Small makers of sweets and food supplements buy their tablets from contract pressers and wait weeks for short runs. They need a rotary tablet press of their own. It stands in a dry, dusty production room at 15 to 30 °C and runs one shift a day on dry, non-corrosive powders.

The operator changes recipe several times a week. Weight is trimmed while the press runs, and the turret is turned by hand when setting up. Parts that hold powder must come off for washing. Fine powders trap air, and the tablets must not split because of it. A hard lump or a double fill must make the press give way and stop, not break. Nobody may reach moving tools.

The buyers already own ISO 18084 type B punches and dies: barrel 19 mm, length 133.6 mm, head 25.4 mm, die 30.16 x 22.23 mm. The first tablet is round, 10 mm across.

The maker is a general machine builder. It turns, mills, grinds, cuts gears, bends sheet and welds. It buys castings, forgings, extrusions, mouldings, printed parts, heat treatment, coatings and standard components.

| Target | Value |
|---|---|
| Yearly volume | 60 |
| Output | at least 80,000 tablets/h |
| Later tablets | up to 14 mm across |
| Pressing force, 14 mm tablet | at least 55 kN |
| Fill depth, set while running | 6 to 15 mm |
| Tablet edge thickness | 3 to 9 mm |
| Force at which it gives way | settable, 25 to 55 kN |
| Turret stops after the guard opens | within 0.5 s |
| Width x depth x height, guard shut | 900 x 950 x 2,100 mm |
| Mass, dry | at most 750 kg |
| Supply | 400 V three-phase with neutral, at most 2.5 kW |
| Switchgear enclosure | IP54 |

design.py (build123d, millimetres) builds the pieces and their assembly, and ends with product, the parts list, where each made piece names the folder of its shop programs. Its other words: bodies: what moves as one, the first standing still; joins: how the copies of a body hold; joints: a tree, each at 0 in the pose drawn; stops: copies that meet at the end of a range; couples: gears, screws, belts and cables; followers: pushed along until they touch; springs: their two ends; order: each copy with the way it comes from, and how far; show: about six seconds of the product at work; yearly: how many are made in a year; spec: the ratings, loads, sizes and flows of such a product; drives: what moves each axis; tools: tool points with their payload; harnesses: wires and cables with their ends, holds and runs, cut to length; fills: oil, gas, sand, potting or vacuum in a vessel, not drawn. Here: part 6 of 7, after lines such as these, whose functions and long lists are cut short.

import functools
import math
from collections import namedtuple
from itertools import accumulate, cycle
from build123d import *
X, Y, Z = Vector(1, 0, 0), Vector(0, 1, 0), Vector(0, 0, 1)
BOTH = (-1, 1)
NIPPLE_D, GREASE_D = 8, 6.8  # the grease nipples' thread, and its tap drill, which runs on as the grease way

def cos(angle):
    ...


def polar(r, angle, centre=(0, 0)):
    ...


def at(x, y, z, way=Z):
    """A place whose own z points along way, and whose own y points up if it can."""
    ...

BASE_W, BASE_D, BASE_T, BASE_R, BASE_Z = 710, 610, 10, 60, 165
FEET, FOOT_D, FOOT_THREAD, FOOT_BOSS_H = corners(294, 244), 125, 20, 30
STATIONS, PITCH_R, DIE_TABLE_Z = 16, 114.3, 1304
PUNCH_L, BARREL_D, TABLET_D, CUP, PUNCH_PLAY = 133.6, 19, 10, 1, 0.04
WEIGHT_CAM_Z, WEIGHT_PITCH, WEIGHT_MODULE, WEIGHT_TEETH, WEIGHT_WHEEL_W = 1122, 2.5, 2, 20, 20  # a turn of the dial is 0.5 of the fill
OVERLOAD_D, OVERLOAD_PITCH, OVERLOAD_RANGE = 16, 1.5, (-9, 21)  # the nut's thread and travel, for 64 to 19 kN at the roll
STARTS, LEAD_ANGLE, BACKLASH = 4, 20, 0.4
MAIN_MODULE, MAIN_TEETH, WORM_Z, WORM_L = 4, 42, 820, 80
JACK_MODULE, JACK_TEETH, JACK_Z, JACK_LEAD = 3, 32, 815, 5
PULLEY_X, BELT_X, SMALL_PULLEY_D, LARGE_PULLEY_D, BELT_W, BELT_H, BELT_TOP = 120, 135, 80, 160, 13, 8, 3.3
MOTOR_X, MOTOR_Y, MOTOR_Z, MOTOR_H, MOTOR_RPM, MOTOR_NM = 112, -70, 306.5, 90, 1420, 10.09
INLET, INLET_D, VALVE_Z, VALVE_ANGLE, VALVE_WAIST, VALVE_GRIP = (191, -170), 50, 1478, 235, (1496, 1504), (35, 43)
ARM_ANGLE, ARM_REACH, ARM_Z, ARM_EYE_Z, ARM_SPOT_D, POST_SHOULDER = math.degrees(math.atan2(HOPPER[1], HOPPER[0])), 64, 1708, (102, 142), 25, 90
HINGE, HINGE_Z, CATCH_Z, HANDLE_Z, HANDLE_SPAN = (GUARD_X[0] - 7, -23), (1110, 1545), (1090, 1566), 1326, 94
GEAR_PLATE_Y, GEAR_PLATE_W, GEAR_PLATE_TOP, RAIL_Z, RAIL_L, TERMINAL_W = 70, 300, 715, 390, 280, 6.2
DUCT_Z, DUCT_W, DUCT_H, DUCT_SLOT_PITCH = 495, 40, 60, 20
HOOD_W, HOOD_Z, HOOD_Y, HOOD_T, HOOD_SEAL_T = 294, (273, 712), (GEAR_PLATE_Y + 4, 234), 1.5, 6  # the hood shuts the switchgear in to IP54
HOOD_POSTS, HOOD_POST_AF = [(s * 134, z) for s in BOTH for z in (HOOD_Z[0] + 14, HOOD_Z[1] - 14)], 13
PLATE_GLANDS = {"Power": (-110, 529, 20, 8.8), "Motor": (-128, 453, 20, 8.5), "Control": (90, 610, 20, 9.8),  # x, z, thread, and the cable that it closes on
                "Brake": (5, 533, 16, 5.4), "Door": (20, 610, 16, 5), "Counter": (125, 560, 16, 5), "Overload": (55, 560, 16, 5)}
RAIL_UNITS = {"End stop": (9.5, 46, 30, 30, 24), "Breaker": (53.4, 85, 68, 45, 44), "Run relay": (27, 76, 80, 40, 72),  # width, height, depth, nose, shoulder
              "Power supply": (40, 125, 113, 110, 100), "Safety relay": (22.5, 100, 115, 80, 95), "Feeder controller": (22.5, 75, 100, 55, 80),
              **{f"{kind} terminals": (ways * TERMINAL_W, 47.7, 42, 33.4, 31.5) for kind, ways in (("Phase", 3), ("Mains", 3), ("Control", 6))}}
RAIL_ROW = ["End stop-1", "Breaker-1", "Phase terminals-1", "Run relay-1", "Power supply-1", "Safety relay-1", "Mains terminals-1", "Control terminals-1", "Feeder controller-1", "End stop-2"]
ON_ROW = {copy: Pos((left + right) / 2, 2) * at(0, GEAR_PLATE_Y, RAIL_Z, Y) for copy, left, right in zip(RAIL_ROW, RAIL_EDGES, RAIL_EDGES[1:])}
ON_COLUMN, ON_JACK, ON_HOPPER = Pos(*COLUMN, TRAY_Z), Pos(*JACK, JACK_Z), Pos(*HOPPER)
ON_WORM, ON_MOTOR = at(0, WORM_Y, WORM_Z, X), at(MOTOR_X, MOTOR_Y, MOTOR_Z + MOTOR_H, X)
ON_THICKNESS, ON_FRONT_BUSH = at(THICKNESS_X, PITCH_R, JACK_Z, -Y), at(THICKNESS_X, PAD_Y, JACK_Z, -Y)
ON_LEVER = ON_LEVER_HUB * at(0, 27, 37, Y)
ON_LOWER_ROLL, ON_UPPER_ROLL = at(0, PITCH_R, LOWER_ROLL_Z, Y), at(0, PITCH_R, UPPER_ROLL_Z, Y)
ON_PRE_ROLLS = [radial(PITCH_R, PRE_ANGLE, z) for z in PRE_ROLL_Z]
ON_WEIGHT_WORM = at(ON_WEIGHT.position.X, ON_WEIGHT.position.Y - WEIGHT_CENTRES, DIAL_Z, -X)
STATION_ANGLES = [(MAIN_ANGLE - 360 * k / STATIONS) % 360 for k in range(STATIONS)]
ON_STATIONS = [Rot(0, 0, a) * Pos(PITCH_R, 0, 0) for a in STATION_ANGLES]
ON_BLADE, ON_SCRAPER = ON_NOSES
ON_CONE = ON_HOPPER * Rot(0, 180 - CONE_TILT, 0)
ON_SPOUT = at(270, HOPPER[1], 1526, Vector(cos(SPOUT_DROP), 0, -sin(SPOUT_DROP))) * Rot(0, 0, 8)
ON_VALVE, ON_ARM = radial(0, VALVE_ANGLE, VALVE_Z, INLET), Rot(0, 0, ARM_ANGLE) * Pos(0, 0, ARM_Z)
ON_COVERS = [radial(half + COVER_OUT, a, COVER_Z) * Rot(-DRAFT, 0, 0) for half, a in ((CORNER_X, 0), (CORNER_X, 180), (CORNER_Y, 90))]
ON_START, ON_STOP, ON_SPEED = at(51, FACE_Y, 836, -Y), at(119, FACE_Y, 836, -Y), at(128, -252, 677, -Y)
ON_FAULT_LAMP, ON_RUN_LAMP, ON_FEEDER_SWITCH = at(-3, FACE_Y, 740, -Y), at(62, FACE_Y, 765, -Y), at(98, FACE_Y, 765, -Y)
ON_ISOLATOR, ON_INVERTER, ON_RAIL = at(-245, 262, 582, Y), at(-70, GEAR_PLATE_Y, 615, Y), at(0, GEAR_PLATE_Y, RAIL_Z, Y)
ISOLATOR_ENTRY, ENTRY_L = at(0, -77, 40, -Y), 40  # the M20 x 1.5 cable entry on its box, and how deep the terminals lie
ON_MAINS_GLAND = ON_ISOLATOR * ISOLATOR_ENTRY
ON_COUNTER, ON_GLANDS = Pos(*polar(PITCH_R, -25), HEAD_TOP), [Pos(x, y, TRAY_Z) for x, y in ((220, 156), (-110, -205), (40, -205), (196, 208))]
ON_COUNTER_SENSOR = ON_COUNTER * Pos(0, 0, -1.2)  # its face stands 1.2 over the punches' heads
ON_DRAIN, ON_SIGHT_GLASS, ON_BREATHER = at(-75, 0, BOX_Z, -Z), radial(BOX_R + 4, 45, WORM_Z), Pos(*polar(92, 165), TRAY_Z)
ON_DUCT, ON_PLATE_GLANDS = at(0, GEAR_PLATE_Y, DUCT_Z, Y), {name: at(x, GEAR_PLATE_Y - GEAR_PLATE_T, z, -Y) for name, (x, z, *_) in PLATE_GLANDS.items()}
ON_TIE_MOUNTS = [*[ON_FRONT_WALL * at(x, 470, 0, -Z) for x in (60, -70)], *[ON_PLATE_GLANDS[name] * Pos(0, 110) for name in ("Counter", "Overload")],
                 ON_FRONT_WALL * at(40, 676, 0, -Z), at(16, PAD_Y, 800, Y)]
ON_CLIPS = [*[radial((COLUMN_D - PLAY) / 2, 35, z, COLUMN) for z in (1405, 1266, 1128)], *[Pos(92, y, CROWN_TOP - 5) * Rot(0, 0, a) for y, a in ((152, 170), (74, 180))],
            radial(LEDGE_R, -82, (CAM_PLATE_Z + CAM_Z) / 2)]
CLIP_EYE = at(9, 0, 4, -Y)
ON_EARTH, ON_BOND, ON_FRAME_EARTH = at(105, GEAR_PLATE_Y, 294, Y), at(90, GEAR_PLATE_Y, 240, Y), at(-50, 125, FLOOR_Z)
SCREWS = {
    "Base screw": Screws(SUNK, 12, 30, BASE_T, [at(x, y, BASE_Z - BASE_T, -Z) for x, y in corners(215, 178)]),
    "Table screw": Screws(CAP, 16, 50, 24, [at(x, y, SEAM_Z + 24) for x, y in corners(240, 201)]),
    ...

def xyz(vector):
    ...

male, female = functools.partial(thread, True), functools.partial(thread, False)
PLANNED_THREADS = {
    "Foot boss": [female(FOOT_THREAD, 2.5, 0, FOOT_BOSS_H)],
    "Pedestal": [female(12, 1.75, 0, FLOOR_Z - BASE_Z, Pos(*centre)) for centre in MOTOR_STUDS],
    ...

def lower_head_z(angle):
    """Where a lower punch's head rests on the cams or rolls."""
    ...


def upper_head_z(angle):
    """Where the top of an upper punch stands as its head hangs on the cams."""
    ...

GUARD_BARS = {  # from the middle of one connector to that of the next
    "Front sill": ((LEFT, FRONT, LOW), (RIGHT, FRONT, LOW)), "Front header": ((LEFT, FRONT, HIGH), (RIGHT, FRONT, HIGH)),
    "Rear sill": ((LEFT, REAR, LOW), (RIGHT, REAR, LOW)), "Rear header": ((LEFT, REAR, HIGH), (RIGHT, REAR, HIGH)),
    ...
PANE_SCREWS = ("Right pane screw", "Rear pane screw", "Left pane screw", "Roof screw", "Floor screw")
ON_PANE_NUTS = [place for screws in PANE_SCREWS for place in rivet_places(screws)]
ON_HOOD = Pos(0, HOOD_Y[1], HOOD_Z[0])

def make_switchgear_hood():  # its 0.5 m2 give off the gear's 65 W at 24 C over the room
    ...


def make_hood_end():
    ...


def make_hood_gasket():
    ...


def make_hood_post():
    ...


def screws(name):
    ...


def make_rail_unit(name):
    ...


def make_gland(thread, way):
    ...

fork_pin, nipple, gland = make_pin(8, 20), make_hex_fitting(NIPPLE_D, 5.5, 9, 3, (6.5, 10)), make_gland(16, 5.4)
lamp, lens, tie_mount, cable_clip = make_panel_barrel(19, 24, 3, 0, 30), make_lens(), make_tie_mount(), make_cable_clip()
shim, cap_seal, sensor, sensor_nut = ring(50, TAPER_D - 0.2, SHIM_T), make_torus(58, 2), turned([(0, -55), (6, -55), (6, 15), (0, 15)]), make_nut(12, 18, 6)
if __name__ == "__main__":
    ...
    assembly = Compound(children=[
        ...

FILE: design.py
        ON_PLATE_GLANDS["Power"] * make_gland(*PLATE_GLANDS["Power"][2:]),  # Power gland-1
        ON_PLATE_GLANDS["Motor"] * make_gland(*PLATE_GLANDS["Motor"][2:]),  # Motor gland-1
        ON_PLATE_GLANDS["Control"] * make_gland(*PLATE_GLANDS["Control"][2:]),  # Control gland-1
        ON_PLATE_GLANDS["Brake"] * make_gland(*PLATE_GLANDS["Brake"][2:]),  # Brake gland-1
        ON_PLATE_GLANDS["Door"] * make_gland(*PLATE_GLANDS["Door"][2:]),  # Door gland-1
        ON_PLATE_GLANDS["Counter"] * make_gland(*PLATE_GLANDS["Counter"][2:]),  # Counter gland-1
        ON_PLATE_GLANDS["Overload"] * make_gland(*PLATE_GLANDS["Overload"][2:]),  # Overload gland-1
        ON_HOOD * make_switchgear_hood(),  # Switchgear hood-1
        *[Pos(0, HOOD_Y[1], z) * make_hood_end() for z in (HOOD_Z[0], HOOD_Z[1] - HOOD_T)],  # Hood end
        at(0, GEAR_PLATE_Y, HOOD_Z[0], Y) * make_hood_gasket(),  # Hood gasket-1
        *[at(x, GEAR_PLATE_Y, z, Y) * make_hood_post() for x, z in HOOD_POSTS],  # Hood post
        *screws("Hood post screw"),  # Hood post screw
        *screws("Hood screw"),  # Hood screw
        *[place * cable_clip for place in ON_CLIPS],  # Cable clip
        *[place * tie_mount for place in ON_TIE_MOUNTS],  # Tie mount
        *[ON_ROW[f"End stop-{k}"] * make_rail_unit("End stop") for k in (1, 2)],  # End stop
        ON_COUNTER_SENSOR * sensor,  # Punch counter-1
        ON_COUNTER * sensor_nut,  # Counter nut-1
        *[place * gland for place in ON_GLANDS],  # Cable gland
        ON_MAINS_GLAND * make_gland(20, 8.8),  # Mains cable gland-1

        *screws("Base screw"),  # Base screw
        *screws("Table screw"),  # Table screw
        *screws("Cover screw"),  # Cover screw
        *screws("Cover knob screw"),  # Cover knob screw
        *screws("Panel screw"),  # Panel screw
        *screws("Legend screw"),  # Legend screw
        *screws("Motor bolt"),  # Motor bolt
        *screws("Pulley set screw"),  # Pulley set screw
        *screws("Neck screw"),  # Neck screw
        *screws("Worm box screw"),  # Worm box screw
        *screws("Jack housing screw"),  # Jack housing screw
        *screws("Jack key screw"),  # Jack key screw
        *screws("Column screw"),  # Column screw
        *screws("Hanger screw"),  # Hanger screw
        *screws("Fork spring screw"),  # Fork spring screw
        *screws("Bearing cap screw"),  # Bearing cap screw
        *screws("Steady screw"),  # Steady screw
        *screws("Sleeve screw"),  # Sleeve screw
        *screws("Front bush screw"),  # Front bush screw
        *screws("Hub screw"),  # Hub screw
        *screws("Cam plate screw"),  # Cam plate screw
        *screws("Stay screw"),  # Stay screw
        *screws("Lower cam screw"),  # Lower cam screw
        *screws("Bridge screw"),  # Bridge screw
        *screws("Pull-down screw"),  # Pull-down screw
        *screws("Plug screw"),  # Plug screw
        *screws("Weight bracket screw"),  # Weight bracket screw
        *screws("Eccentric set screw"),  # Eccentric set screw
        *screws("Entry clamp screw"),  # Entry clamp screw
        *screws("Turret screw"),  # Turret screw
        *screws("Guide screw"),  # Guide screw
        *screws("Upper cam screw"),  # Upper cam screw
        *screws("Cam body screw"),  # Cam body screw
        *screws("Hold-down screw"),  # Hold-down screw
        *screws("Scale screw"),  # Scale screw
        *screws("Grease plug"),  # Grease plug
        *screws("Feeder bracket screw"),  # Feeder bracket screw
        *screws("Feeder foot screw"),  # Feeder foot screw
        *screws("Feeder post screw"),  # Feeder post screw
        *screws("Shroud screw"),  # Shroud screw
        *screws("Platform screw"),  # Platform screw
        *screws("Feeder motor screw"),  # Feeder motor screw
        *screws("Feeder clamp screw"),  # Feeder clamp screw
        *screws("Lid screw"),  # Lid screw
        *screws("Blade screw"),  # Blade screw
        *screws("Scraper spring screw"),  # Scraper spring screw
        *screws("Valve screw"),  # Valve screw
        *screws("Hopper screw"),  # Hopper screw
        *screws("Chute screw"),  # Chute screw
        *screws("Guard screw"),  # Guard screw
        *screws("Right pane screw"),  # Right pane screw
        *screws("Rear pane screw"),  # Rear pane screw
        *screws("Left pane screw"),  # Left pane screw
        *screws("Roof screw"),  # Roof screw
        *screws("Floor screw"),  # Floor screw
        *screws("Post hinge screw"),  # Post hinge screw
        *screws("Door hinge screw"),  # Door hinge screw
        *screws("Handle screw"),  # Handle screw
        *screws("Catch screw"),  # Catch screw
        *screws("Strike screw"),  # Strike screw
        *screws("Switch bracket screw"),  # Switch bracket screw
        *screws("Door switch screw"),  # Door switch screw
        *screws("Door magnet screw"),  # Door magnet screw
        *screws("Gear plate screw"),  # Gear plate screw
        *screws("Inverter screw"),  # Inverter screw
        *screws("Rail screw"),  # Rail screw
        *screws("Duct screw"),  # Duct screw
        *screws("Clip screw"),  # Clip screw
        *screws("Earth stud"),  # Earth stud
        *screws("End stop screw"),  # End stop screw
        *screws("Isolator screw"),  # Isolator screw
        *screws("Frame earth screw"),  # Frame earth screw
        *screws("Thickness lock screw"),  # Thickness lock screw
        *screws("Weight worm screw"),  # Weight worm screw
        *screws("Weight rod screw"),  # Weight rod screw
        *screws("Weight scale screw"),  # Weight scale screw
    ])


# ---- The product
GREY, BLACK, STEEL, STAINLESS, BRONZE, ALUMINIUM = "#8f9294 paint", "black paint", "steel", "polished stainless steel", "bronze", "aluminium"
MADE = {
    ("cast iron", GREY): "Pedestal, Table, Worm box, Jack housing, Neck, Cam body",
    ("cast iron", "cast iron"): "Blind cap, Seal cap, Motor pulley, Clutch pulley",
    ("ductile iron", GREY): "Head, Cam plate",
    ("alloy steel 42CrMo4", "blackened steel"): "Roll beam",
    ("ductile iron", STEEL): "Turret, Upper guide, Pull-down cam",
    ("stainless steel 420", STAINLESS): "Die table, Motor gear, Blade",
    ("mild steel S235", GREY): "Base plate, Foot boss, Motor plate, Fork hanger, Weight bracket, Feeder bracket, Feeder foot",
    ("steel DC01", GREY): "Drive cover, Service cover, Turret shroud, Shroud lug",
    ("steel DC01", BLACK): "Control plate",
    ("galvanised steel DX51D", "zinc steel"): "Gear plate",
    ("steel DC01", "zinc steel"): "Switchgear hood, Hood end",
    ("aluminium 6061-T6", ALUMINIUM): "Hood post",
    ("foam", "black rubber"): "Hood gasket",
    ("steel C45", STEEL): "Clutch cone, Spring collar, Spindle spacer, Pulley spacer, Steady spacer, Handwheel shaft, Lever shaft, Clutch cam, Thickness shaft, Spring plate, Overload adjuster, Cam plate stay, Weight stem, Weight worm, Roll shield, Shoulder shield",
    ("steel C45", GREY): "Tie pillar, Column cap, Feeder post, Clamp collar, Clutch fork",
    ("steel C45", "#55585a paint"): "Column",
    ("steel C45", "blackened steel"): "Steady",
    ("steel C45", "chrome"): "Lever hub",
    ("alloy steel 42CrMo4", "chrome"): "Clutch lever",
    ("cast iron", "chrome"): "Lever sleeve, Front bush",
    ("alloy steel 42CrMo4", STEEL): "Spindle, Centre pillar, Jack screw, Overload rod, Lower roll pin, Upper roll pin, Pre roll pin",
    ("case-hardening steel 16MnCr5", STEEL): "Worm shaft",
    ("tool steel O1", STEEL): "Main roll, Pre roll, Upper punch, Lower punch, Die, Ejection cam, Weight cam",
    ("bronze CuSn12", BRONZE): "Worm wheel, Jack wheel, Jack guide, Weight wheel, Feeder body, Idler gear",
    ("bronze CuAl10", BRONZE): "Fill cam, Dwell rail, Bridge rail, Loading plug, Lifting cam, Loading cam, Dwell cam, Lowering cam, Hold-down cam, Overload nut",
    ("spring steel", STEEL): "Clutch spring",
    ("phenolic laminate", "brown plastic"): "Clutch lining",
    ("aluminium A356", BLACK): "Side handwheel, Front handwheel, Top handwheel",
    ("aluminium A356", GREY): "Hopper arm",
    ("aluminium 6061-T6", GREY): "Feeder platform",
    ("aluminium 6061-T6", "grey anodised aluminium"): "Feeder lid",
    ("aluminium 6061-T6", "black anodised aluminium"): "Thickness dial, Weight dial",
    ("aluminium 5052-H32", BLACK): "Legend plate",
    ("aluminium 5052-H32", ALUMINIUM): "Direction plate, Switch bracket",
    ("aluminium 5052-H32", "black anodised aluminium"): "Overload scale, Weight scale",
    ("aluminium 6063-T6", ALUMINIUM): ", ".join(GUARD_BARS) + ", Door front rail, Door switch rail, Door side rail, Handle stile, Hinge stile",
    ("stainless steel 304", STAINLESS): "Hopper bowl, Hopper cone, Drain spout, Drain flange, Drain gate, Hopper lug, Hopper post, Inlet tube, Valve spindle, Valve disc, "
                                        "Chute side, Chute floor, Dust box, Chute hanger, Paddle, Paddle gear, Paddle shaft, Hopper spigot, Weight rod",
    ("stainless steel 304", "#3c424a paint"): "Feeder shroud",
    ("acetal (POM)", "white plastic"): "Valve body, Scraper",
    ("stainless spring steel 301", STAINLESS): "Scraper spring, Fork spring, Ejection shim",
    ("felt", "white felt"): "Oiling ring",
    ("PA6", "white plastic"): "Punch retainer",
    ("PC", "clear"): "Narrow pane, Right pane, Chute shield, Rear pane, Left pane, Roof pane, Floor pane, Rear floor pane, Door front pane, Door side pane, Hopper window",
}
MORE = {name: {"threads": threads} for name, threads in PLANNED_THREADS.items()} | {name: {"flexible": True} for name in ("Scraper spring", "Fork spring")}
COUNTS = {name: len(kind.places) for name, kind in SCREWS.items()} | {name: count for count, names in {
    2: "Service cover, Pulley bearing inner, Pulley bearing outer, Worm bearing cup, Worm bearing cone, Pillar nut, Steady bearing inner, Steady bearing outer, Fork pin, Thrust bearing seat, "
       "Thrust bearing washer, Main roll, Main roll bearing inner, Main roll bearing outer, Roll shield, Shoulder shield, Pre roll, Pre roll bearing inner, Pre roll bearing outer, "
       "Paddle shaft, Paddle seal, Guide dowel, Housing dowel, Neck dowel, Pre roll pin, Pre roll circlip, Paddle gear, Paddle, Scraper pin, Chute side, Guard corner, Guard tee, Door front rail, "
       "Bearing shim, Cap O-ring, End stop, Hood end, Door elbow, Hinge post leaf, Hinge door leaf, Magnetic catch, Strike plate, Magnet rivet nut, Turret shroud, "
       "Bracket rivet nut, Table dowel, Entry clamp washer, Earth nut",
    3: "Feeder post, Post shim, Panel nut, Lamp nut, Gear bush, Gear washer, Earth lock washer",
    4: "Cable gland, Pre roll washer, Hood post, "
       "Foot boss, Foot pad, Foot stud, Foot nut, Cover knob, Motor stud, Motor nut, Hub washer, Door corner, Post rivet nut, Stile rivet nut, Catch rivet nut, Strike rivet nut, Shroud lug, Shroud pillar, Thumb screw",
    5: "Grease nipple",
    6: "Guard elbow, Cable clip, Tie mount",
    12: "Stud nut",
    len(ON_PANE_NUTS): "Pane rivet nut",
    STATIONS: "Die, Die lock screw, Upper punch, Lower punch, Punch seal, Upper punch seal, Punch retainer"}.items() for name in names.split(", ")}


def copies(names):
    """Every copy of each piece named; a name that ends in a number is that one copy."""
    return [copy for name in names.split(", ") for copy in ([name] if name[-1].isdigit() else [f"{name}-{k + 1}" for k in range(COUNTS.get(name, 1))])]


def way(place):
    return xyz(Plane(place).z_dir)


def bought(name, material, finish, grams, *threads, **more):
    return {"bought": name, "material": material, "finish": finish, "grams": grams, **({"threads": list(threads)} if threads else {}), **more}


MOTOR, FEEDER_MOTOR = "three-phase motor IEC 90L B3, 400 V 1.5 kW, 1420 rpm, with spring-applied brake 20 N m", "planetary gear motor 42 mm, 24 V 45 W, 60 rpm"
FOOT, DOOR_HINGE, CATCH = "levelling foot 125, M20", "butt hinge 50 x 48", "magnetic catch 54 x 24 with strike plate, 4 kg"
START, STOP = "industrial push button 22 mm, momentary, 1 NO", "emergency stop button 22 mm, latching, 2 NC"
SPEED, FEEDER_SWITCH, ISOLATOR = "potentiometer 22 mm, 10 k, with knob", "push switch 19 mm, latching, 2 NO, 24 V 5 A", "enclosed isolator, 3 poles, 400 V 20 A, lockable"
PLASTIC, ZINC = ("PA6-GF30", "black plastic"), ("steel", "zinc steel")
BRIGHT_SCREWS = (*PANE_SCREWS, "Cover screw", "Legend screw", "Hub screw", "Sleeve screw", "Scale screw", "Grease plug", "Feeder bracket screw", "Feeder foot screw", "Feeder clamp screw", "Shroud screw",
                 "Lid screw", "Blade screw", "Scraper spring screw", "Valve screw", "Hopper screw", "Chute screw")
BOUGHT = {name: {"bought": f"{kind.standard} M{kind.d}x{kind.length}", "finish": "stainless steel" if name in BRIGHT_SCREWS else "blackened steel"} for name, kind in SCREWS.items()}
BOUGHT |= {name: {"bought": standard} for standard, names in {
    "ISO4032 M6": "Earth nut", "ISO4032 M8": "Motor nut", "ISO4032 M12": "Stud nut", "ISO4032 M30": "Pillar nut", "ISO4032 M36": "Head nut", "ROD M12x160": "Motor stud",
    "ISO7040 M16": "Jack stop nut", "ISO7089 M10": "Entry clamp washer", "ISO4035 M12": "Lever nut", "ISO4035 M20": "Foot nut", "ISO4035 M12x1": "Counter nut, Sensor nut",
    "ISO2338 6x40": "Collar pin", "ISO2338 8x120": "Fork pivot", "ISO2338 8x20": "Fork pin", "ISO2338 10x30": "Table dowel", "ISO2338 5x32": "Cam pin", "ISO2338 6x20": "Housing dowel, Neck dowel", "ISO2338 8x50": "Overload pin", "ISO2338 4x45": "Weight pointer",
    "ISO2338 10x36": "Turret dowel", "ISO2338 8x60": "Guide dowel", "BEARING 6005": "Pulley bearing inner, Pulley bearing outer", "BEARING 6003": "Steady bearing inner, Steady bearing outer",
    "BEARING 6014": "Lower bearing inner, Lower bearing outer", "BEARING 6016": "Upper bearing inner, Upper bearing outer",
    "ORING 24x2": "Weight O-ring", "ORING 47x2": "Hopper O-ring", "ORING 32x2": "Pillar O-ring", "ORING 58x2": "Cap O-ring", "ORING 204x2": "Box O-ring", "ORING 7.65x1.78": "Valve O-ring"}.items() for name in names.split(", ")} | {
    "Foot pad": bought(FOOT, "rubber", "black rubber", 620), "Foot stud": bought(FOOT, *ZINC, 300, male(FOOT_THREAD, 2.5, 64, BASE_Z - BASE_T - 3)),
    "Motor": bought(MOTOR, "aluminium", "blue paint", 14900), "Motor shaft": bought(MOTOR, "steel", STEEL, 4350),
    "Feeder motor": bought(FEEDER_MOTOR, "steel", "blackened steel", 690, *[female(4, 0.7, -8, 0, Pos(*polar(16, 45 + 90 * k))) for k in range(4)]),
    "Feeder motor shaft": bought(FEEDER_MOTOR, "steel", STEEL, 18),
    "V-belt": bought("cogged V-belt AX 13 x 1200", "rubber", "black rubber", 125, flexible=True),
    "Worm bearing cup": bought("tapered roller bearing 30206", "steel", STEEL, 85), "Worm bearing cone": bought("tapered roller bearing 30206", "steel", STEEL, 145),
    "Thrust bearing seat": bought("thrust ball bearing 51108", "steel", STEEL, 74), "Thrust bearing washer": bought("thrust ball bearing 51108", "steel", STEEL, 46),
    **{f"Main roll bearing {part}": bought("cylindrical roller bearing NUP 309, 45 x 100 x 25, C 112 kN, C0 100 kN", "bearing steel", STEEL, grams) for part, grams in (("inner", 290), ("outer", 640))},
    **{f"Pre roll bearing {part}": bought("sealed needle roller bearing NA 4906-2RS, 30 x 47 x 18, C 23 kN, C0 32 kN", "bearing steel", STEEL, grams) for part, grams in (("inner", 35), ("outer", 70))},
    "Pre roll washer": bought("thrust washer AS 3047, 30 x 47 x 1", "bearing steel", STEEL, 8),
    "Pulley circlip": bought("circlip DIN 471 25 x 1.2", "spring steel", "blackened steel", 2, flexible=True),
    "Pre roll circlip": bought("circlip DIN 471 30 x 1.5", "spring steel", "blackened steel", 3, flexible=True),
    "Roll pin circlip": bought("circlip DIN 471 45 x 1.75", "spring steel", "blackened steel", 8, flexible=True),
    "Feather key": bought("parallel key DIN 6885 A 8 x 7 x 32", "steel", STEEL, 13), "Wheel key": bought("parallel key DIN 6885-3 A 20 x 8 x 45", "steel", STEEL, 51),
    "Spindle nut": bought("lock nut KM13, M65x2", "steel", STEEL, 200, female(65, 2, 0, 12)), "Bearing shim": bought("shim ring DIN 988 50 x 62 x 0.5", "steel", STEEL, 4),
    "Lever stop pin": bought("hardened dowel pin ISO 8734 A 6 x 18", "bearing steel", STEEL, 4), "Jack pin": bought("hardened dowel pin ISO 8734 A 20 x 60", "bearing steel", STEEL, 147),
    "Tab washer": bought("tab washer DIN 5406 MB13", "steel", STEEL, 30),
    "Shaft seal": bought("shaft seal 30 x 47 x 7", "rubber NBR", "black rubber", 11), **dict.fromkeys(("Punch seal", "Upper punch seal"), bought("wiper seal 19 x 27 x 4", "silicone", "white rubber", 1.4)),
    "Retainer band": bought("round cord ring 230 x 4.5", "silicone", "red rubber", 14, flexible=True),  # stretched by a sixth, it presses each retainer with 4 N
    "Drain plug": bought("screw plug DIN 910 G1/4", *ZINC, 24, male(13.157, 1.337, -12, 0)),
    "Drain sealing ring": bought("sealing ring DIN 7603 A 13 x 18 x 1.5", "copper", "copper", 1.5),
    "Breather": bought("filler plug with breather G1/4", "brass", "brass", 35, male(13.157, 1.337, -12, 0)),
    "Sight glass": bought("oil sight glass G1/2", "brass", "brass", 50, male(20.955, 1.814, -10, 0)),
    "Grease nipple": bought("grease nipple DIN 71412 A M8", *ZINC, 5, male(NIPPLE_D, 1.25, -5.5, 0)),
    "Disc spring stack": bought("36 disc springs DIN 2093 A, 80 x 41 x 5, 33600 N", "spring steel", "blackened steel", 5235),
    "Hub washer": bought("washer 6.4 x 25 x 1.5", *ZINC, 5),
    "Post shim": bought("shim ring DIN 988 9 x 15 x 0.5", "stainless steel", "stainless steel", 0.4),
    "Die lock screw": bought("set screw ISO 4027 M8x14", "steel", "blackened steel", 4, male(8, 1.25, 3, 14)),
    "Cover knob": bought("cylindrical knob 26, M6", *PLASTIC, 22, female(6, 1, 0, 13)), "Lever grip": bought("tapered grip 23 x 70, M10", *PLASTIC, 30, female(10, 1.5, 0, 24)),
    "Handwheel knob": bought("knob 18, M6x9 stud", *PLASTIC, 7, male(6, 1, -9, 0)), "Gate knob": bought("thumb screw 18, M5x10", *PLASTIC, 8, male(5, 0.8, -10, 0)),
    "Gate pivot": bought("shoulder screw DIN 923 M5, 6 x 3", "stainless steel", STAINLESS, 6, male(5, 0.8, -6, 0)),
    "Scraper pin": bought("shoulder screw DIN 923 M4, 5.5 x 4", "stainless steel", STAINLESS, 2.3, male(4, 0.7, -6, 0)),
    "Thumb screw": bought("knurled thumb screw M5 x 8, with collar, head 20 x 11.5", "stainless steel 303", "stainless steel", 15.2, male(5, 0.8, -8, 0)),
    "Shroud pillar": bought("male-female hexagon standoff M5 x 20 + 8, 8 across flats, brass", "brass", "nickel", 9.15, male(5, 0.8, -1.2, -8), female(5, 0.8, 20, 10)),
    "Arm knob": bought("star knob 25, M6x20 stud, DIN 6336", *PLASTIC, 12, male(6, 1, -20, 0)),
    "Feeder knob": bought("star knob 32, M8x50 stud, DIN 6336", *PLASTIC, 32, male(8, 1.25, -50, 0)),
    "Guard elbow": bought("tube connector 30 x 3, elbow", *PLASTIC, 45), "Guard corner": bought("tube connector 30 x 3, three-way corner", *PLASTIC, 55),
    "Guard tee": bought("tube connector 30 x 3, tee", *PLASTIC, 55), "Door elbow": bought("finned tube connector 25 x 2.5, flat elbow", *PLASTIC, 32),
    "Door corner": bought("finned tube connector 25 x 2.5, upright elbow", *PLASTIC, 38),
    "Hinge post leaf": bought(DOOR_HINGE, *PLASTIC, 22), "Hinge door leaf": bought(DOOR_HINGE, *PLASTIC, 10),
    "Magnetic catch": bought(CATCH, *PLASTIC, 35), "Strike plate": bought(CATCH, *ZINC, 10),
    "Bow handle": bought("bow handle 94, M6", *PLASTIC, 55, *[female(6, 1, 0, 13, Pos(0, s * HANDLE_SPAN / 2)) for s in BOTH]),
    "Door switch": bought("coded magnetic safety switch 24 V, 2 NC", "PBT-GF30", "red plastic", 45, *[female(4, 0.7, 0, 10, Pos(0, s * 15)) for s in BOTH]),
    "Door magnet": bought("coded magnet for safety switch", "PBT-GF30", "red plastic", 45),
    "Start button body": bought(START, "PBT-GF30", "chrome", 38, male(22, 1, -14, 0)), "Start button": bought(START, "PBT-GF30", "green plastic", 6),
    "Stop button body": bought(STOP, "PBT-GF30", "chrome", 45, male(22, 1, -14, 0)), "Stop button": bought(STOP, "PBT-GF30", "red plastic", 14),
    "Speed potentiometer": bought(SPEED, "PBT-GF30", "chrome", 30, male(22, 1, -14, 0)), "Speed knob": bought(SPEED, *PLASTIC, 25),
    "Feeder switch body": bought(FEEDER_SWITCH, "brass", "chrome", 28, male(19, 1, -14, 0)), "Feeder switch button": bought(FEEDER_SWITCH, "brass", "chrome", 4),
    "Fault lamp": bought("pilot lamp 19 mm, amber, 24 V 0.5 W", "brass", "chrome", 22, male(19, 1, -14, 0)), "Fault lens": bought("pilot lamp 19 mm, amber, 24 V 0.5 W", "PC", "orange plastic", 1),
    "Run lamp": bought("pilot lamp 19 mm, green, 24 V 0.5 W", "brass", "chrome", 22, male(19, 1, -14, 0)), "Run lens": bought("pilot lamp 19 mm, green, 24 V 0.5 W", "PC", "green plastic", 1),
    "Panel nut": bought("panel nut M22x1", *PLASTIC, 2, female(22, 1, 0, 5)), "Lamp nut": bought("panel nut M19x1", "brass", "chrome", 4, female(19, 1, 0, 4)),
    "Isolator": bought(ISOLATOR, "PC", "light grey plastic", 620, female(20, 1.5, 0, -12, ISOLATOR_ENTRY)), "Isolator handle": bought(ISOLATOR, "PA6-GF30", "red plastic", 25),
    "Mains cable gland": bought("cable gland M20 x 1.5, closed on a 9 mm cable", "PA6", "black plastic", 14, male(20, 1.5, -9, 0)),
    "Inverter": bought("frequency inverter with safe torque off, 1.5 kW, 400 V, 4.1 A, 105 x 143 x 158", "pc-abs v0", "dark grey plastic", 1400),
    "DIN rail": bought("DIN rail 35 x 7.5, 280 long", *ZINC, 95),
    "Breaker": bought("circuit breaker, 3 poles, 400 V C10", "PA6-GF30 V0", "light grey plastic", 204),
    "Run relay": bought("power relay on a rail socket, 2 NO 10 A, coil 24 V", "PA6-GF30 V0", "light grey plastic", 95),
    "Feeder controller": bought("rail speed controller for a DC motor, 24 V 5 A, input 0 to 10 V", "PA6-GF30 V0", "light grey plastic", 110),
    "Phase terminals": bought("rail terminal block 4 mm2 32 A, three ways", "PA6-GF30 V0", "light grey plastic", 26),
    "Power supply": bought("rail power supply 230 V to 24 V 120 W", "aluminium", ALUMINIUM, 432),
    "Safety relay": bought("safety relay 24 V, two inputs of two channels each, 3 NO", "PA6-GF30 V0", "yellow plastic", 193),
    "Mains terminals": bought("rail terminal block 4 mm2 32 A, neutral and two earths", "PA6-GF30 V0", "light grey plastic", 26),
    "Control terminals": bought("rail terminal block 4 mm2 32 A, twice three bridged ways", "PA6-GF30 V0", "light grey plastic", 52),
    "Wiring duct": bought("slotted wiring duct 40 x 60, 280 long", "PVC", "grey plastic", 60), "Tie mount": bought("self-adhesive cable tie mount 28 x 28", "PA6", "white plastic", 2),
    "Cable gland": bought("cable gland M16 x 1.5, closed on a 5 mm cable", "PA6", "black plastic", 9, male(16, 1.5, -8, 0)),
    "Earth lock washer": bought("serrated lock washer DIN 6798 A 6.4", *ZINC, 0.4), "Gear bush": bought("dry plain bush 16 x 18 x 7", "bronze", BRONZE, 3.2),
    "Motor gear washer": bought("PTFE thrust washer 8 x 26 x 0.5", "PTFE", "white plastic", 0.5),
    "Gear washer": bought("PTFE thrust washer 16 x 26 x 0.5", "PTFE", "white plastic", 0.4), "Paddle seal": bought("shaft seal 12 x 18 x 3", "rubber FKM", "black rubber", 0.8),
    "Cable clip": bought("P-clip 5 mm", "PA6", "white plastic", 0.6),
    **{f"{name} gland": bought(f"cable gland M{d} x 1.5, closed on {bundle} mm", "PA6", "black plastic", 14 if d == 20 else 9, male(d, 1.5, -8, 0)) for name, (_, _, d, bundle) in PLATE_GLANDS.items()},
    "End stop": bought("screw end stop for 35 mm rail", "PA6-GF30 V0", "grey plastic", 9, female(4, 0.7, 5.5, 35.5)),
    **dict.fromkeys(("Pane rivet nut", "Post rivet nut", "Stile rivet nut"), bought("blind rivet nut M5, flush head", *ZINC, 1.4, female(5, 0.8, 0, 9))),
    **dict.fromkeys(("Catch rivet nut", "Magnet rivet nut", "Strike rivet nut", "Bracket rivet nut"), bought("blind rivet nut M4, flush head", *ZINC, 1, female(4, 0.7, 0, 8))),
    **dict.fromkeys(("Punch counter", "Overload sensor"), bought("inductive sensor M12x1, 2 mm, PNP 24 V", "brass", "chrome", 30, male(12, 1, -55, 8))),
}

# Upper punches hang on their cams and lower punches lie on theirs, each by its weight.
UPPER_TRACK = copies("Lifting cam, Loading cam, Dwell cam, Lowering cam")
LOWER_TRACK = copies("Ejection cam, Fill cam, Weight cam, Dwell rail, Bridge rail, Loading plug, Main roll-1, Pre roll-1")
PUNCHES = [(f"{side} punch {k + 1}", f"{side.title()} punch-{k + 1}", place, head_z(angle), track, [DIE_TABLE_Z + z for z in heights])
           for side, head_z, track, heights in (("upper", upper_head_z, UPPER_TRACK, (PUNCH_L - 6.3, PUNCH_L + 33)), ("lower", lower_head_z, LOWER_TRACK, (-PUNCH_L - 20, -PUNCH_L + 0.1)))
           for k, (place, angle) in enumerate(zip(ON_STATIONS, STATION_ANGLES))]
BAR_ENDS = {"Front sill": "Guard elbow-1, Guard corner-1", "Front header": "Guard elbow-4, Guard corner-2", "Rear sill": "Guard elbow-2, Guard elbow-3", "Rear header": "Guard elbow-5, Guard elbow-6",
            "Right sill": "Guard corner-1, Guard elbow-3", "Right header": "Guard corner-2, Guard elbow-6", "Door sill": "Guard elbow-1, Guard tee-1", "Door header": "Guard elbow-4, Guard tee-2",
            "Left sill": "Guard tee-1, Guard elbow-2", "Left header": "Guard tee-2, Guard elbow-5", "Catch post": "Guard corner", "Hinge post": "Guard tee",
            "Door front rail-1": "Door elbow-1, Door corner-1", "Door front rail-2": "Door elbow-2, Door corner-3", "Door switch rail": "Door elbow-1, Door corner-2",
            "Door side rail": "Door elbow-2, Door corner-4", "Handle stile": "Door corner-1, Door corner-3", "Hinge stile": "Door corner-2, Door corner-4"}

WORM_RATIO, BELT_RATIO = MAIN_TEETH / STARTS, LARGE_PULLEY_D / SMALL_PULLEY_D
TURRET_NM = round(MOTOR_NM * BELT_RATIO * WORM_RATIO * 0.96 * 0.87)  # the belt passes on 96% and the worm 87%
OVERLOAD_TURN = [360 * z / OVERLOAD_PITCH for z in OVERLOAD_RANGE]
JACK_RATIO, WEIGHT_RATIO = STARTS / JACK_TEETH, STARTS / WEIGHT_TEETH


def joint(kind, name, place, on="frame", **more):
    """Each joint moves the body of its own name, about or along the z of a place."""
    return {"name": name, "type": kind, "on": on, "moves": name, "at": xyz(place.position), "axis": way(place), **more}


hinge, slide = functools.partial(joint, "hinge"), functools.partial(joint, "slide")


def couple(follows, drive, pair, **more):
    return {"follows": follows, "drive": drive, "between": copies(pair), **more}


def joined(how, *pairs):
    """Copies are paired in turn; a single copy is paired with all of the others."""
    return [[a, b, how] for first, second in pairs for a, b in zip(copies(first), cycle(copies(second)))]


def put(names, side=None, travel=0, **more):
    names = [names] if names[0] == "@" else copies(names) if isinstance(names, str) else names
    return [{"put": names, **({"from": way(side) if isinstance(side, Location) else xyz(side), "travel": travel} if travel else {}), **more}]


def put_each(name, places, travel):
    return [step for copy, place in zip(copies(name), places) for step in put(copy, place, travel)]


def screw_in(*names):
    """One step for the screws of a set that point the same way."""
    steps = {}
    for name in names:
        for copy, place in zip(copies(name), SCREWS[name].places):
            steps.setdefault((name, *way(place)), {"put": [], "from": way(place), "travel": SCREWS[name].length + 2})["put"].append(copy)
    return list(steps.values())


def reach_in(name, first, sides):
    """Copies that come in from the side, and then go home along their axis."""
    return [step for copy, side in zip(copies(name), cycle(sides)) for step in put(copy, path=[xyz(first), xyz(side)])]


def group(name, *steps):
    return [{"group": name, "steps": sum(steps, [])}]


def lead(module):
    return math.pi * module * STARTS / cos(LEAD_ANGLE)


def outward(angle, length=1):
    return Vector(*polar(length, angle))


def with_bearing(roll, k, place, sides):
    return group(f"{roll} {k}", put(f"{roll}-{k}"), put(f"{roll} bearing inner-{k}, {roll} bearing outer-{k}", place, 32), put_each(sides, (place * Rot(180, 0, 0), place), 5))


def pre_roll_steps(k, side):
    place = ON_PRE_ROLLS[k - 1]
    return (with_bearing("Pre roll", k, place, f"Pre roll washer-{2 * k - 1}, Pre roll washer-{2 * k}")
            + put(f"@Pre roll {k}", side, 90) + put(f"Pre roll pin-{k}", place, 55) + put(f"Pre roll circlip-{k}", side, 70) + put(f"Grease nipple-{k + 2}", place, 8)
            + put(f"Eccentric set screw-{k}", SCREWS["Eccentric set screw"].places[k - 1], 65))


BASE_STEPS = [
    put("Base plate"), put("Foot boss", -Z, 5), put("Foot nut", -Z, 5), put("Foot pad, Foot stud", -Z, 40), put("Pedestal", Z, 10), screw_in("Base screw"),
    put("Earth lock washer-2", Z, 5), screw_in("Frame earth screw"), put("Motor stud", Z, 25), put(copies("Stud nut")[:4], Z, 145), put(copies("Stud nut")[4:8], Z, 45),
    group("motor", put("Motor plate"), put("Motor, Motor shaft", Z, 10), screw_in("Motor bolt"), put("Motor nut", Z, 10), put("Motor pulley", X, 50), screw_in("Pulley set screw")),
    put("@motor", Z, 650), put(copies("Stud nut")[8:], Z, 22),
    group("switchgear", put("Gear plate"), put("DIN rail", Y, 5), put("Inverter, Wiring duct", Y, 10), put("Tie mount-3, Tie mount-4", -Y, 5), put([f"{name} gland-1" for name in PLATE_GLANDS], -Y, 12),
          screw_in("Rail screw", "Inverter screw", "Earth stud"), put("Earth lock washer-1, Earth lock washer-3", Y, 15), put("Earth nut", Y, 15), put("Duct screw", Y, 70),
          *[put(copy, X, 280) for copy in RAIL_ROW], screw_in("End stop screw"), put("Hood gasket", Y, 10), screw_in("Hood post screw")),
    put("@switchgear", path=[[0, 0, 200], [0, -20, 0], [0, 0, 560]]), reach_in("Gear plate screw", 100 * Z, [200 * Y]),
    put("Speed potentiometer, Speed knob", -Y, 42), reach_in("Panel nut-3, Tie mount-1, Tie mount-2, Tie mount-5", 38 * Y, [280 * Z])]
DRIVE_STEPS = [
    group("spindle", put("Spindle"), put("Turret dowel", Z, 20), put("Upper bearing inner, Upper bearing outer", -Z, 335), put("Neck", -Z, 335), put("Lower bearing inner, Lower bearing outer", -Z, 212)),
    group("column", put("Column"), put("Overload rod", -Z, 555), put("Overload scale", X, 5), screw_in("Scale screw", "Grease plug")),
    group("centre pillar", put("Centre pillar"), put("Pillar O-ring", -Z, 56)),
    group("seal cap", put("Seal cap"), put("Shaft seal", X, 10), put("Cap O-ring-2", -X, 10)), group("blind cap", put("Blind cap"), put("Cap O-ring-1", X, 10)),
    group("worm box", put("Worm box"), put("Box O-ring", Z, 8), put("Housing dowel-1", Z, 14)),
    group("clutch pulley", put("Clutch pulley"), put("Pulley bearing inner-1, Pulley bearing outer-1", -X, 14), put("Pulley spacer", X, 46), put("Pulley bearing inner-2, Pulley bearing outer-2", X, 38)),
    group("cone", put("Clutch cone"), put("Clutch lining", -X, 20)),
    group("jack", put("Jack housing"), put("Housing dowel-2", Z, 14), put("Thrust bearing seat-1, Thrust bearing washer-1", Z, 150), put("Jack wheel", Z, 140)),
    group("table", put("Table"), put("Jack guide", -Z, 78), put("Cable gland, Breather, Grease nipple-5", Z, 14), put("@spindle", Z, 205), put("@column", Z, 20), screw_in("Neck screw", "Column screw"),
          put("Overload sensor", Y, 18), put("Sensor nut", Y, 58),
          put("Spindle spacer", -Z, 192), put("Wheel key", X, 10), put("Worm wheel", -Z, 75), put("Tab washer", -Z, 20), put("Spindle nut", -Z, 20), put("@worm box", -Z, 160), screw_in("Worm box screw"),
          put("Drain sealing ring", -Z, 5), put("Drain plug", -Z, 14), put("Sight glass", ON_SIGHT_GLASS, 12), put("@centre pillar", Z, 490), put("Pillar nut-1", -Z, 35),
          put("Worm shaft", X, 192, lead=lead(MAIN_MODULE), at=xyz(ON_WORM.position)), put_each("Worm bearing cone", (-X, X), 190), put_each("Worm bearing cup", (-X, X), 190),
          put_each("Bearing shim", (-X, X), 190), put("@blind cap", -X, 14), put("@seal cap", X, 172), screw_in("Bearing cap screw"), put("@clutch pulley", X, 140), put("Pulley circlip", X, 108),
          put("Feather key", path=[[0, 6, 0], [40, 0, 0]]), put("@cone", X, 102), put("Clutch fork", X, 80), put_each("Fork pin", (-Y, Y), 22), put("Fork hanger", X, 110),
          put("Fork pivot", -Y, 122), put("Fork spring", X, 12), screw_in("Fork spring screw"),
          put("Clutch spring", X, 62), put("Spring collar", X, 30), put("Collar pin", -Z, 42), put("@jack", -Z, 96), screw_in("Jack housing screw")),
    put("Table dowel", Z, 16), put("@table", Z, 240), screw_in("Table screw"),
    put("V-belt", in_place="wound"), screw_in("Hanger screw"),  # the endless belt is passed over the loose hanger and rolled onto its pulleys
    group("steady", put("Steady"), put("Steady bearing inner-1, Steady bearing outer-1", -X, 12), put("Steady spacer", X, 24), put("Steady bearing inner-2, Steady bearing outer-2", X, 12), put("Handwheel shaft", -X, 110)),
    put("@steady", X, 30), screw_in("Steady screw"),
    put("Lever sleeve", -Y, 138), screw_in("Sleeve screw"), put("Lever stop pin", -Y, 14), put("Lever shaft", -Y, 170), put("Clutch cam", Y, 24), put("Cam pin", ON_LEVER, 36),
    put("Lever hub", -Y, 40), group("lever", put("Clutch lever"), put("Lever nut", ON_LEVER * Rot(180, 0, 0), 22), put("Lever grip", ON_LEVER, 22)), put("@lever", ON_LEVER, 16),
    put("Thickness shaft", -Y, 435, lead=lead(JACK_MODULE), at=xyz(ON_THICKNESS.position)), put("Front bush", -Y, 105), screw_in("Front bush screw", "Thickness lock screw")]
PRESS_STEPS = [
    group("beam", put("Roll beam"), with_bearing("Main roll", 1, ON_LOWER_ROLL, "Shoulder shield-1, Roll shield-1"), put("@Main roll 1", Z, 130), put("Lower roll pin", Y, 68), put("Roll pin circlip", -Y, 8), put("Grease nipple-1", Y, 8)),
    put("@beam", path=[[-72, 0, 0], [0, 100, 0], [0, 0, 150]]), put("Jack screw", Z, 372, lead=JACK_LEAD, at=xyz(ON_JACK.position)), screw_in("Jack key screw"),
    put("Jack stop nut", -Z, 25), put("Jack pin", Y, 62), put("Tie pillar, Cam plate stay", Z, 42),
    group("lower cams", put("Cam plate"),
          group("weight worm", put("Weight worm"), put("Weight O-ring", -X, 26)),
          group("weight gear", put("Weight bracket"), put("Weight wheel", Y, 45), put("@weight worm", -X, 60, lead=lead(WEIGHT_MODULE), at=xyz(ON_WEIGHT_WORM.position)),
                put("Weight scale", -X, 5), screw_in("Weight worm screw", "Weight scale screw")),
          put("@weight gear", -Z, 5), screw_in("Weight bracket screw"),
          group("weight cam", put("Weight cam"), put("Weight stem", -Z, 22)), put("@weight cam", Z, 160), put("Weight pointer", -X, 50),
          pre_roll_steps(1, Z), put("Ejection shim", Z, 5), put("Ejection cam, Fill cam, Dwell rail, Bridge rail", Z, 40), screw_in("Lower cam screw", "Bridge screw"), put("Loading plug", -Z, 40), screw_in("Plug screw")),
    put("Neck dowel", Z, 14), put("@lower cams", Z, 650), screw_in("Cam plate screw", "Stay screw"),
    group("turret", put("Turret"), put("Punch seal", Z, 6), put("Die table", Z, 6), put("Guide dowel", Z, 46), put("Die", Z, 24),
          group("upper guide", put("Upper guide"), put("Upper punch seal", -Z, 17)), put("@upper guide", Z, 22), screw_in("Guide screw"), put("Oiling ring", Z, 25),
          put_each("Die lock screw", map(outward, STATION_ANGLES), 16), put("Lower punch", -Z, 120),
          put_each("Punch retainer", map(outward, STATION_ANGLES), 16), put("Retainer band", in_place="wound")),  # the endless band is stretched over the turret
    put("@turret", Z, 460), screw_in("Turret screw"), put("Pull-down cam", outward(314), 60), reach_in("Pull-down screw", -35 * Z, [outward(314, 200)]),
    put("Shroud pillar", Z, 10), *[group(f"shroud {k}", put(f"Turret shroud-{k}"), put(f"Shroud lug-{2 * k - 1}, Shroud lug-{2 * k}", -Z, 5)) + put(f"@shroud {k}", Z, 500) for k in (1, 2)], put("Thumb screw", Z, 10),
    group("upper cams", put("Cam body"), put_each("Lifting cam, Lowering cam, Dwell cam, Loading cam", map(outward, (65, 180, 295, 0)), 60), screw_in("Upper cam screw"),
          reach_in("Upper punch", 3 * Z, [outward(angle, 20) for angle in STATION_ANGLES])),
    put("@upper cams", Z, 320),
    group("head", put("Head"), with_bearing("Main roll", 2, ON_UPPER_ROLL, "Shoulder shield-2, Roll shield-2"), put("@Main roll 2", Z, 155), put("Upper roll pin", Y, 98), put("Entry clamp washer", Y, 5), screw_in("Entry clamp screw"), put("Grease nipple-2", Y, 8),
          pre_roll_steps(2, -Z), put("Hold-down cam", -Z, 5), screw_in("Hold-down screw"), put("Punch counter", Z, 58), put("Counter nut", Z, 18)),
    put("@head", Z, 180), screw_in("Cam body screw"), put("Head nut, Pillar nut-2", Z, 40),
    group("adjuster", put("Overload adjuster"), put("Overload nut", -Z, 30), put("Overload pin", Y, 58)),
    put("Disc spring stack", Z, 420), put("Spring plate", Z, 212), put("Thrust bearing seat-2, Thrust bearing washer-2", Z, 202), put("@adjuster", Z, 190), put("Column cap", Z, 96),
    put_each("Cable clip", ON_CLIPS, 5), screw_in("Clip screw")]
FEED_STEPS = [
    group("feeder", put("Feeder bracket"), put("Feeder foot", Z, 5), put("Post shim", Z, 5), put("Feeder post", Z, 5), put("Feeder shroud", Z, 115), screw_in("Feeder post screw", "Feeder foot screw", "Shroud screw"),
          group("platform", put("Feeder platform"), put("Gear bush", Z, 20), put("Feeder motor, Feeder motor shaft", -Z, 25), screw_in("Feeder motor screw")), put("@platform", Z, 125), screw_in("Platform screw"),
          put("Gear washer, Motor gear washer", Z, 12), put("Motor gear", Z, 12), put("Idler gear", Z, 18), put("Paddle gear", Z, 18), put("Feeder body", Z, 20), put("Paddle seal", Z, 20), put("Paddle shaft", Z, 36),
          screw_in("Feeder clamp screw"), put("Clamp collar", -Z, 5), put("Feeder knob", -Z, 52),
          put("Paddle", Z, 16), put("Feeder lid", Z, 5), screw_in("Lid screw"), put("Blade", ON_BLADE, 5), screw_in("Blade screw"), put("Inlet tube", Z, 12),
          put("Scraper", ON_SCRAPER, 5), put("Scraper pin", ON_SCRAPER, 12), put("Scraper spring", Z, 5), screw_in("Scraper spring screw")),
    put("@feeder", -Y, 250), reach_in("Feeder bracket screw", -42 * Z, [-200 * Y]),
    group("valve", put("Valve body"), put("Hopper O-ring", Z, 12), put("Valve O-ring", ON_VALVE, 5), put("Valve spindle", ON_VALVE, 64), put("Valve disc", Z, 70),
          reach_in("Valve screw", outward(VALVE_ANGLE + 90, 6), [60 * Z])),
    put("@valve", Z, 20)]
GUARD_STEPS = [
    group("right frame", put("Catch post"), put("Catch rivet nut", -X, 10), put_each("Guard corner", (-Z, Z), 22), put("Right sill, Right header", Y, 22), put("Guard elbow-3, Guard elbow-6", Y, 22)),
    group("guard", put("Hinge post"), put("Post rivet nut", -X, 10), put_each("Guard tee", (-Z, Z), 22), put("Door sill, Door header", -Y, 22), put("Left sill, Left header", Y, 22),
          put("Guard elbow-1, Guard elbow-4", -Y, 22), put("Guard elbow-2, Guard elbow-5", Y, 22), put("Front sill, Front header, Rear sill, Rear header", X, 22), put("@right frame", X, 22),
          put_each("Pane rivet nut", [place * Rot(180, 0, 0) for place in ON_PANE_NUTS], 10),
          put("Bracket rivet nut", -Y, 10), put("Switch bracket", -Z, 25), put("Door switch", Z, 5), put("Magnetic catch", -X, 5), screw_in("Switch bracket screw", "Door switch screw", "Catch screw")),
    put("@guard", Z, 710), reach_in("Guard screw", 50 * Z, [side * 60 * X for side in (-1, -1, 1, 1)]), reach_in("Floor pane", -12 * Z, [-170 * Y]),
    put("Rear floor pane", Y, 100), screw_in("Floor screw"), put("Weight rod", -X, 160), put("Weight dial", -X, 30), reach_in("Weight rod screw", -14 * Y, [Vector(0, -280, 50)]),
    group("chute", put("Dust box"), put("Chute hanger", Z, 5), put("Chute side-1", -Y, 5), put("Chute floor", Y, 5), put("Chute side-2", Y, 5)), put("@chute", X, 150), screw_in("Chute screw"),
    group("hopper", put("Hopper bowl"), put("Hopper cone", ON_CONE, 5), put("Hopper spigot", -Z, 20), put("Hopper lug", outward(ARM_ANGLE + 180), 5), put("Hopper window", -Y, 10), put("Drain spout", ON_SPOUT, 40), put("Drain flange", ON_SPOUT, 5)),
    put("@hopper", path=[[0, 0, 40], [-50, 0, 0], [0, 0, 200]]), put("Drain gate", ON_SPOUT, 5), put("Gate pivot, Gate knob", ON_SPOUT, 12),
    put("Roof pane", -X, 260), put("Hopper post", Z, 140), put("Hopper arm", Z, 60), put("Arm knob", outward(ARM_ANGLE + 180), 10), screw_in("Hopper screw", "Roof screw"),
    group("right pane", put("Right pane"), put("Chute shield", -X, 5)), put("@right pane", X, 64), put("Narrow pane", X, 5), put("Rear pane", Y, 5), put("Left pane", -X, 5), screw_in("Right pane screw", "Rear pane screw", "Left pane screw"),
    group("door side", put("Hinge stile"), put_each("Door corner-2, Door corner-4", (-Z, Z), 22), put("Door switch rail, Door side rail", -Y, 22), put("Door side pane", -Y, 310),
          put("Stile rivet nut", -X, 10), put("Magnet rivet nut", X, 10)),
    group("door", put("Handle stile"), put("Strike rivet nut", X, 10), put_each("Door corner-1, Door corner-3", (-Z, Z), 22), put("Door front rail", -X, 22), put("Door front pane", -X, 405), put("Door elbow", -X, 26), put("@door side", Y, 22),
          put("Bow handle", -Y, 5), put("Strike plate, Door magnet", X, 5), screw_in("Handle screw", "Strike screw", "Door magnet screw")),
    put("@door", -Y, 340), put("Hinge post leaf, Hinge door leaf", -X, 5), screw_in("Post hinge screw", "Door hinge screw")]
CLOSING_STEPS = [
    group("panel", put("Control plate"), put("Legend plate", -Y, 5), screw_in("Legend screw"), put("Tie mount-6", Y, 5),
          put("Start button body, Start button, Stop button body, Stop button, Feeder switch body, Feeder switch button, Fault lamp, Fault lens, Run lamp, Run lens", -Y, 50),
          put("Panel nut-1, Panel nut-2, Lamp nut", Y, 46)),
    put("@panel", -Y, 75), put("Isolator, Isolator handle", Y, 5), screw_in("Panel screw", "Isolator screw"), put("Mains cable gland", ON_MAINS_GLAND, 12),
    put("Hood post", Y, 200), group("hood", put("Switchgear hood"), put_each("Hood end", (-Z, Z), 5)), put("@hood", Y, 200), screw_in("Hood screw"),
    *[group(f"cover {k}", put(f"Service cover-{k}"), put(f"Cover knob screw-{2 * k - 1}, Cover knob screw-{2 * k}", ON_COVERS[k] * Rot(180, 0, 0), 14),
            put(f"Cover knob-{2 * k - 1}, Cover knob-{2 * k}", ON_COVERS[k], 12)) + put(f"@cover {k}", ON_COVERS[k], 10) for k in (1, 2)],
    put("Drive cover", ON_COVERS[0], 95), screw_in("Cover screw"),
    put("Side handwheel", X, 78), put("Direction plate", X, 26), group("thickness wheel", put("Front handwheel"), put("Thickness dial", Y, 22)), put("@thickness wheel", -Y, 60),
    put("Top handwheel", Z, 34), put("Handwheel knob", Z, 10),
    put_each("Hub washer", SCREWS["Hub screw"].places, 22), screw_in("Hub screw")]


# 400 V three-phase with neutral, 5 A, hard-wired from the works to the isolator: breaker, terminals, inverter, screened cable, main motor (3.5 A).
# 230 V, 0.7 A, from the breaker to the supply, which gives 24 V, 5 A, for the safety relay, run relay, lamps, motor brake (1.1 A) and feeder motor (1.9 A, by its controller and panel switch).
# The stop button and the door switch each open both channels of the safety relay, which takes the inverter's torque off and cuts brake and feeder: the turret stands in an estimated 0.2 s with the clutch engaged, and coasts on with it open.
# Shutting the door or freeing the stop button starts nothing. The start button sets the inverter's run latch, whose output closes the run relay for brake, feeder and run lamp.
# The potentiometer, the punch counter and the overload sensor go to the inverter, which stays on the mains. When the overload rod sinks, it drops the latch and lights the fault lamp until the next start.
# Its analogue output sets the feeder's speed, in an adjustable ratio to the turret's.
def terminals(copy, place, pins, pitch=5, by="ferrule"):
    """A row of terminals along a place's x; the wires leave along its z."""
    names = pins.split()
    return {"on": copy, "by": by, "at": xyz(place.position), "out": way(place), "pins": {pin: xyz((place * Pos(pitch * (k - (len(names) - 1) / 2), 0)).position) for k, pin in enumerate(names)}}


def on_rail(name, side, depth, pins, pitch=5):
    return terminals(f"{name}-1", ON_ROW[f"{name}-1"] * at(0, side * RAIL_UNITS[name][1] / 2, depth, side * Y), pins, pitch)


def behind(name, place, depth, pins, up=0):
    return terminals(f"{name}-1", place * at(0, up, -depth, -Z), pins, 4.5)


def breakout(x, y, z, along=X):
    return {"at": [x, y, z], "along": xyz(along)}


def tied(k, d):
    place = ON_TIE_MOUNTS[k - 1] * at(0, 0, 5.6 + d / 2, -Y)
    return {"tie": f"Tie mount-{k}", "at": xyz(place.position), "along": way(place)}


def held_by(copy, place):
    return {"by": copy, "at": xyz(place.position), "along": way(place)}


def clipped(k):
    return held_by(f"Cable clip-{k}", ON_CLIPS[k - 1] * CLIP_EYE)


def in_gland(k):
    return held_by(f"Cable gland-{k}", ON_GLANDS[k - 1] * at(0, 0, 15, -Z))


def in_plate(name):
    return held_by(f"{name} gland-1", ON_PLATE_GLANDS[name] * Pos(0, 0, 15))


def earth_ring(copy, place, out):
    return {"on": copy, "by": "ring M6", "at": xyz((place * Pos(0, 0, 0.7)).position), "out": xyz(out), "row": way(place)}


def dressed(*via):
    return {"via": list(via), "dressed": True}


def ducted(*via):
    return {"via": list(via), "in": "Wiring duct-1"}


def wires(size, amps, rows):
    """Each row is a net and the pins that it runs through."""
    return [[net, a, b, size, amps] for net, *pins in map(str.split, rows.split(", ")) for a, b in zip(pins, pins[1:])]


def cable(name, kind, d, first, second, holds, run, colours, amps, **more):
    cores = [[pin if pin in MAINS else f"{name} {pin}", pin, pin, colour, amps] for pin, colour in zip(first["pins"], colours.split())]
    return {"name": name, "after": "Isolator-1", "ends": {"a": first, "b": second}, "holds": holds, "runs": [["a", *run, "b"]], "cables": [{"kind": kind, "d": d, "from": "a", "to": "b", "cores": cores, **more}]}


POWER_Y, CONTROL_Y, LINK_Z, UNDER_INVERTER = GEAR_PLATE_Y + 16, GEAR_PLATE_Y + 42, 292, 555
MAINS = ("L1", "L2", "L3", "N", "PE")
LIVE, NEUTRAL, EARTH = "1.5 mm2 black 600 V", "1.5 mm2 blue 600 V", "1.5 mm2 green-yellow"
HARNESSES = [
    {"name": "Power", "after": "Isolator-1",
     "ends": {"isolator": terminals("Isolator-1", ON_ISOLATOR * at(-22, 0, 0, -Z), "L1 L2 L3 N PE", 3.8), "breaker": on_rail("Breaker", 1, 16, "L1 L2 L3", 17.8),
              "phases": on_rail("Phase terminals", 1, 16, "L1 L2 L3", TERMINAL_W), "mains": on_rail("Mains terminals", 1, 16, "N PE1 PE2", TERMINAL_W),
              "inverter": terminals("Inverter-1", at(-50, 150, UNDER_INVERTER, -Z), "L1 L2 L3 PE", 8)},
     "holds": {"plate": in_plate("Power"), "p1": breakout(-90, POWER_Y, DUCT_Z), "p2": breakout(-50, POWER_Y, DUCT_Z)},
     "runs": [{"via": ["isolator", 430, [-220, 150, 578], [-212, 20, 555], [-160, -22, 540], [-112, 10, 530], "plate"], "cover": "grey sleeve"}, dressed("plate", 84, [-110, POWER_Y, 529], [-110, POWER_Y, DUCT_Z], "p1"),
              dressed("p1", 58, [-90, POWER_Y, 470], "breaker"), ducted("p1", 40, "p2"),
              dressed("p2", 73, [-50, POWER_Y, 468], "phases"), dressed("p2", 94, [-50, POWER_Y + 10, 524], "inverter"), ducted("p2", 172, [50, POWER_Y, DUCT_Z], [50, POWER_Y, 465], "mains")],
     "wires": wires(LIVE, 5, ", ".join(f"L{k} isolator.L{k} breaker.L{k}, L{k}a phases.L{k} inverter.L{k}" for k in (1, 2, 3))) + wires(NEUTRAL, 0.7, "N isolator.N mains.N")
              + wires(EARTH, 0, "PE isolator.PE mains.PE1, PE mains.PE2 inverter.PE")},
    {"name": "Links", "after": "Isolator-1",
     "ends": {"breaker": on_rail("Breaker", -1, 22, "L3 L2 L1", 17.8), "phases": on_rail("Phase terminals", -1, 22, "L3 L2 L1", TERMINAL_W), "supply": on_rail("Power supply", -1, 22, "PE N L", 7.5),
              "mains": on_rail("Mains terminals", -1, 22, "PE2 PE1 N", TERMINAL_W),
              "earth": earth_ring("Earth stud-1", ON_EARTH, -X)},
     "holds": {"k1": breakout(-64, 94, LINK_Z), "k2": breakout(26, 94, LINK_Z)},
     "runs": [dressed("breaker", 58, "k1"), dressed("k1", 69, "phases"), dressed("k1", 90, "k2"), dressed("k2", 42, "supply"), dressed("k2", 75, "mains"), dressed("k2", 80, [45, 94, LINK_Z], [70, 72.5, 294], "earth")],
     "wires": wires(LIVE, 5, ", ".join(f"L{k}a breaker.L{k} phases.L{k}" for k in (1, 2, 3))) + wires(LIVE, 0.7, "L1a breaker.L1 supply.L") + wires(NEUTRAL, 0.7, "N mains.N supply.N")
              + wires(EARTH, 0, "PE mains.PE1 supply.PE, PE mains.PE2 earth.1")},
    {"name": "Bond", "after": "Isolator-1", "ends": {"plate": earth_ring("Earth stud-2", ON_BOND, -X), "frame": earth_ring("Frame earth screw-1", ON_FRAME_EARTH, X)},
     "runs": [dressed("plate", 150, [55, 72.5, 240], [-15, 125, 187.5], "frame")], "wires": wires(EARTH, 0, "PE plate.1 frame.1")},
    {"name": "Control", "after": "Isolator-1",
     "ends": {"inverter": terminals("Inverter-1", at(-42, 195, UNDER_INVERTER, -Z), "10V AI AO GND RUN COM STO1 STO2 RA RB RC", 3.5), "coil": on_rail("Run relay", 1, 42, "A1 A2 13 14 23"),
              "supply": on_rail("Power supply", 1, 42, "P M", 7.5), "relay": on_rail("Safety relay", 1, 42, "A1 A2 13 14 23 24", 3.5), "inputs": on_rail("Safety relay", 1, 62, "S11 S12 S21 S22 33 34", 3.5),
              "block": on_rail("Control terminals", 1, 22, "P1 P2 P3 M1 M2 M3", TERMINAL_W), "feeder": on_rail("Feeder controller", 1, 42, "P M IN GND A B", 3.5),
              "speed": behind("Speed potentiometer", ON_SPEED, 40, "1 2 3"), "start": behind("Start button body", ON_START, 48, "13 14"), "stop": behind("Stop button body", ON_STOP, 48, "11 12 21 22"),
              "fault": behind("Fault lamp", ON_FAULT_LAMP, 30, "X1 X2"), "run": behind("Run lamp", ON_RUN_LAMP, 30, "X1 X2"), "switch": behind("Feeder switch body", ON_FEEDER_SWITCH, 34, "13 23", -4)},
     "holds": {"c1": breakout(-30, CONTROL_Y, DUCT_Z), "c2": breakout(30, CONTROL_Y, DUCT_Z), "c3": breakout(70, CONTROL_Y, DUCT_Z), "plate": in_plate("Control"), "wall": tied(1, 10),
               "f1": breakout(60, -200, 725, Z), "f2": breakout(70, -188, 805, Z)},
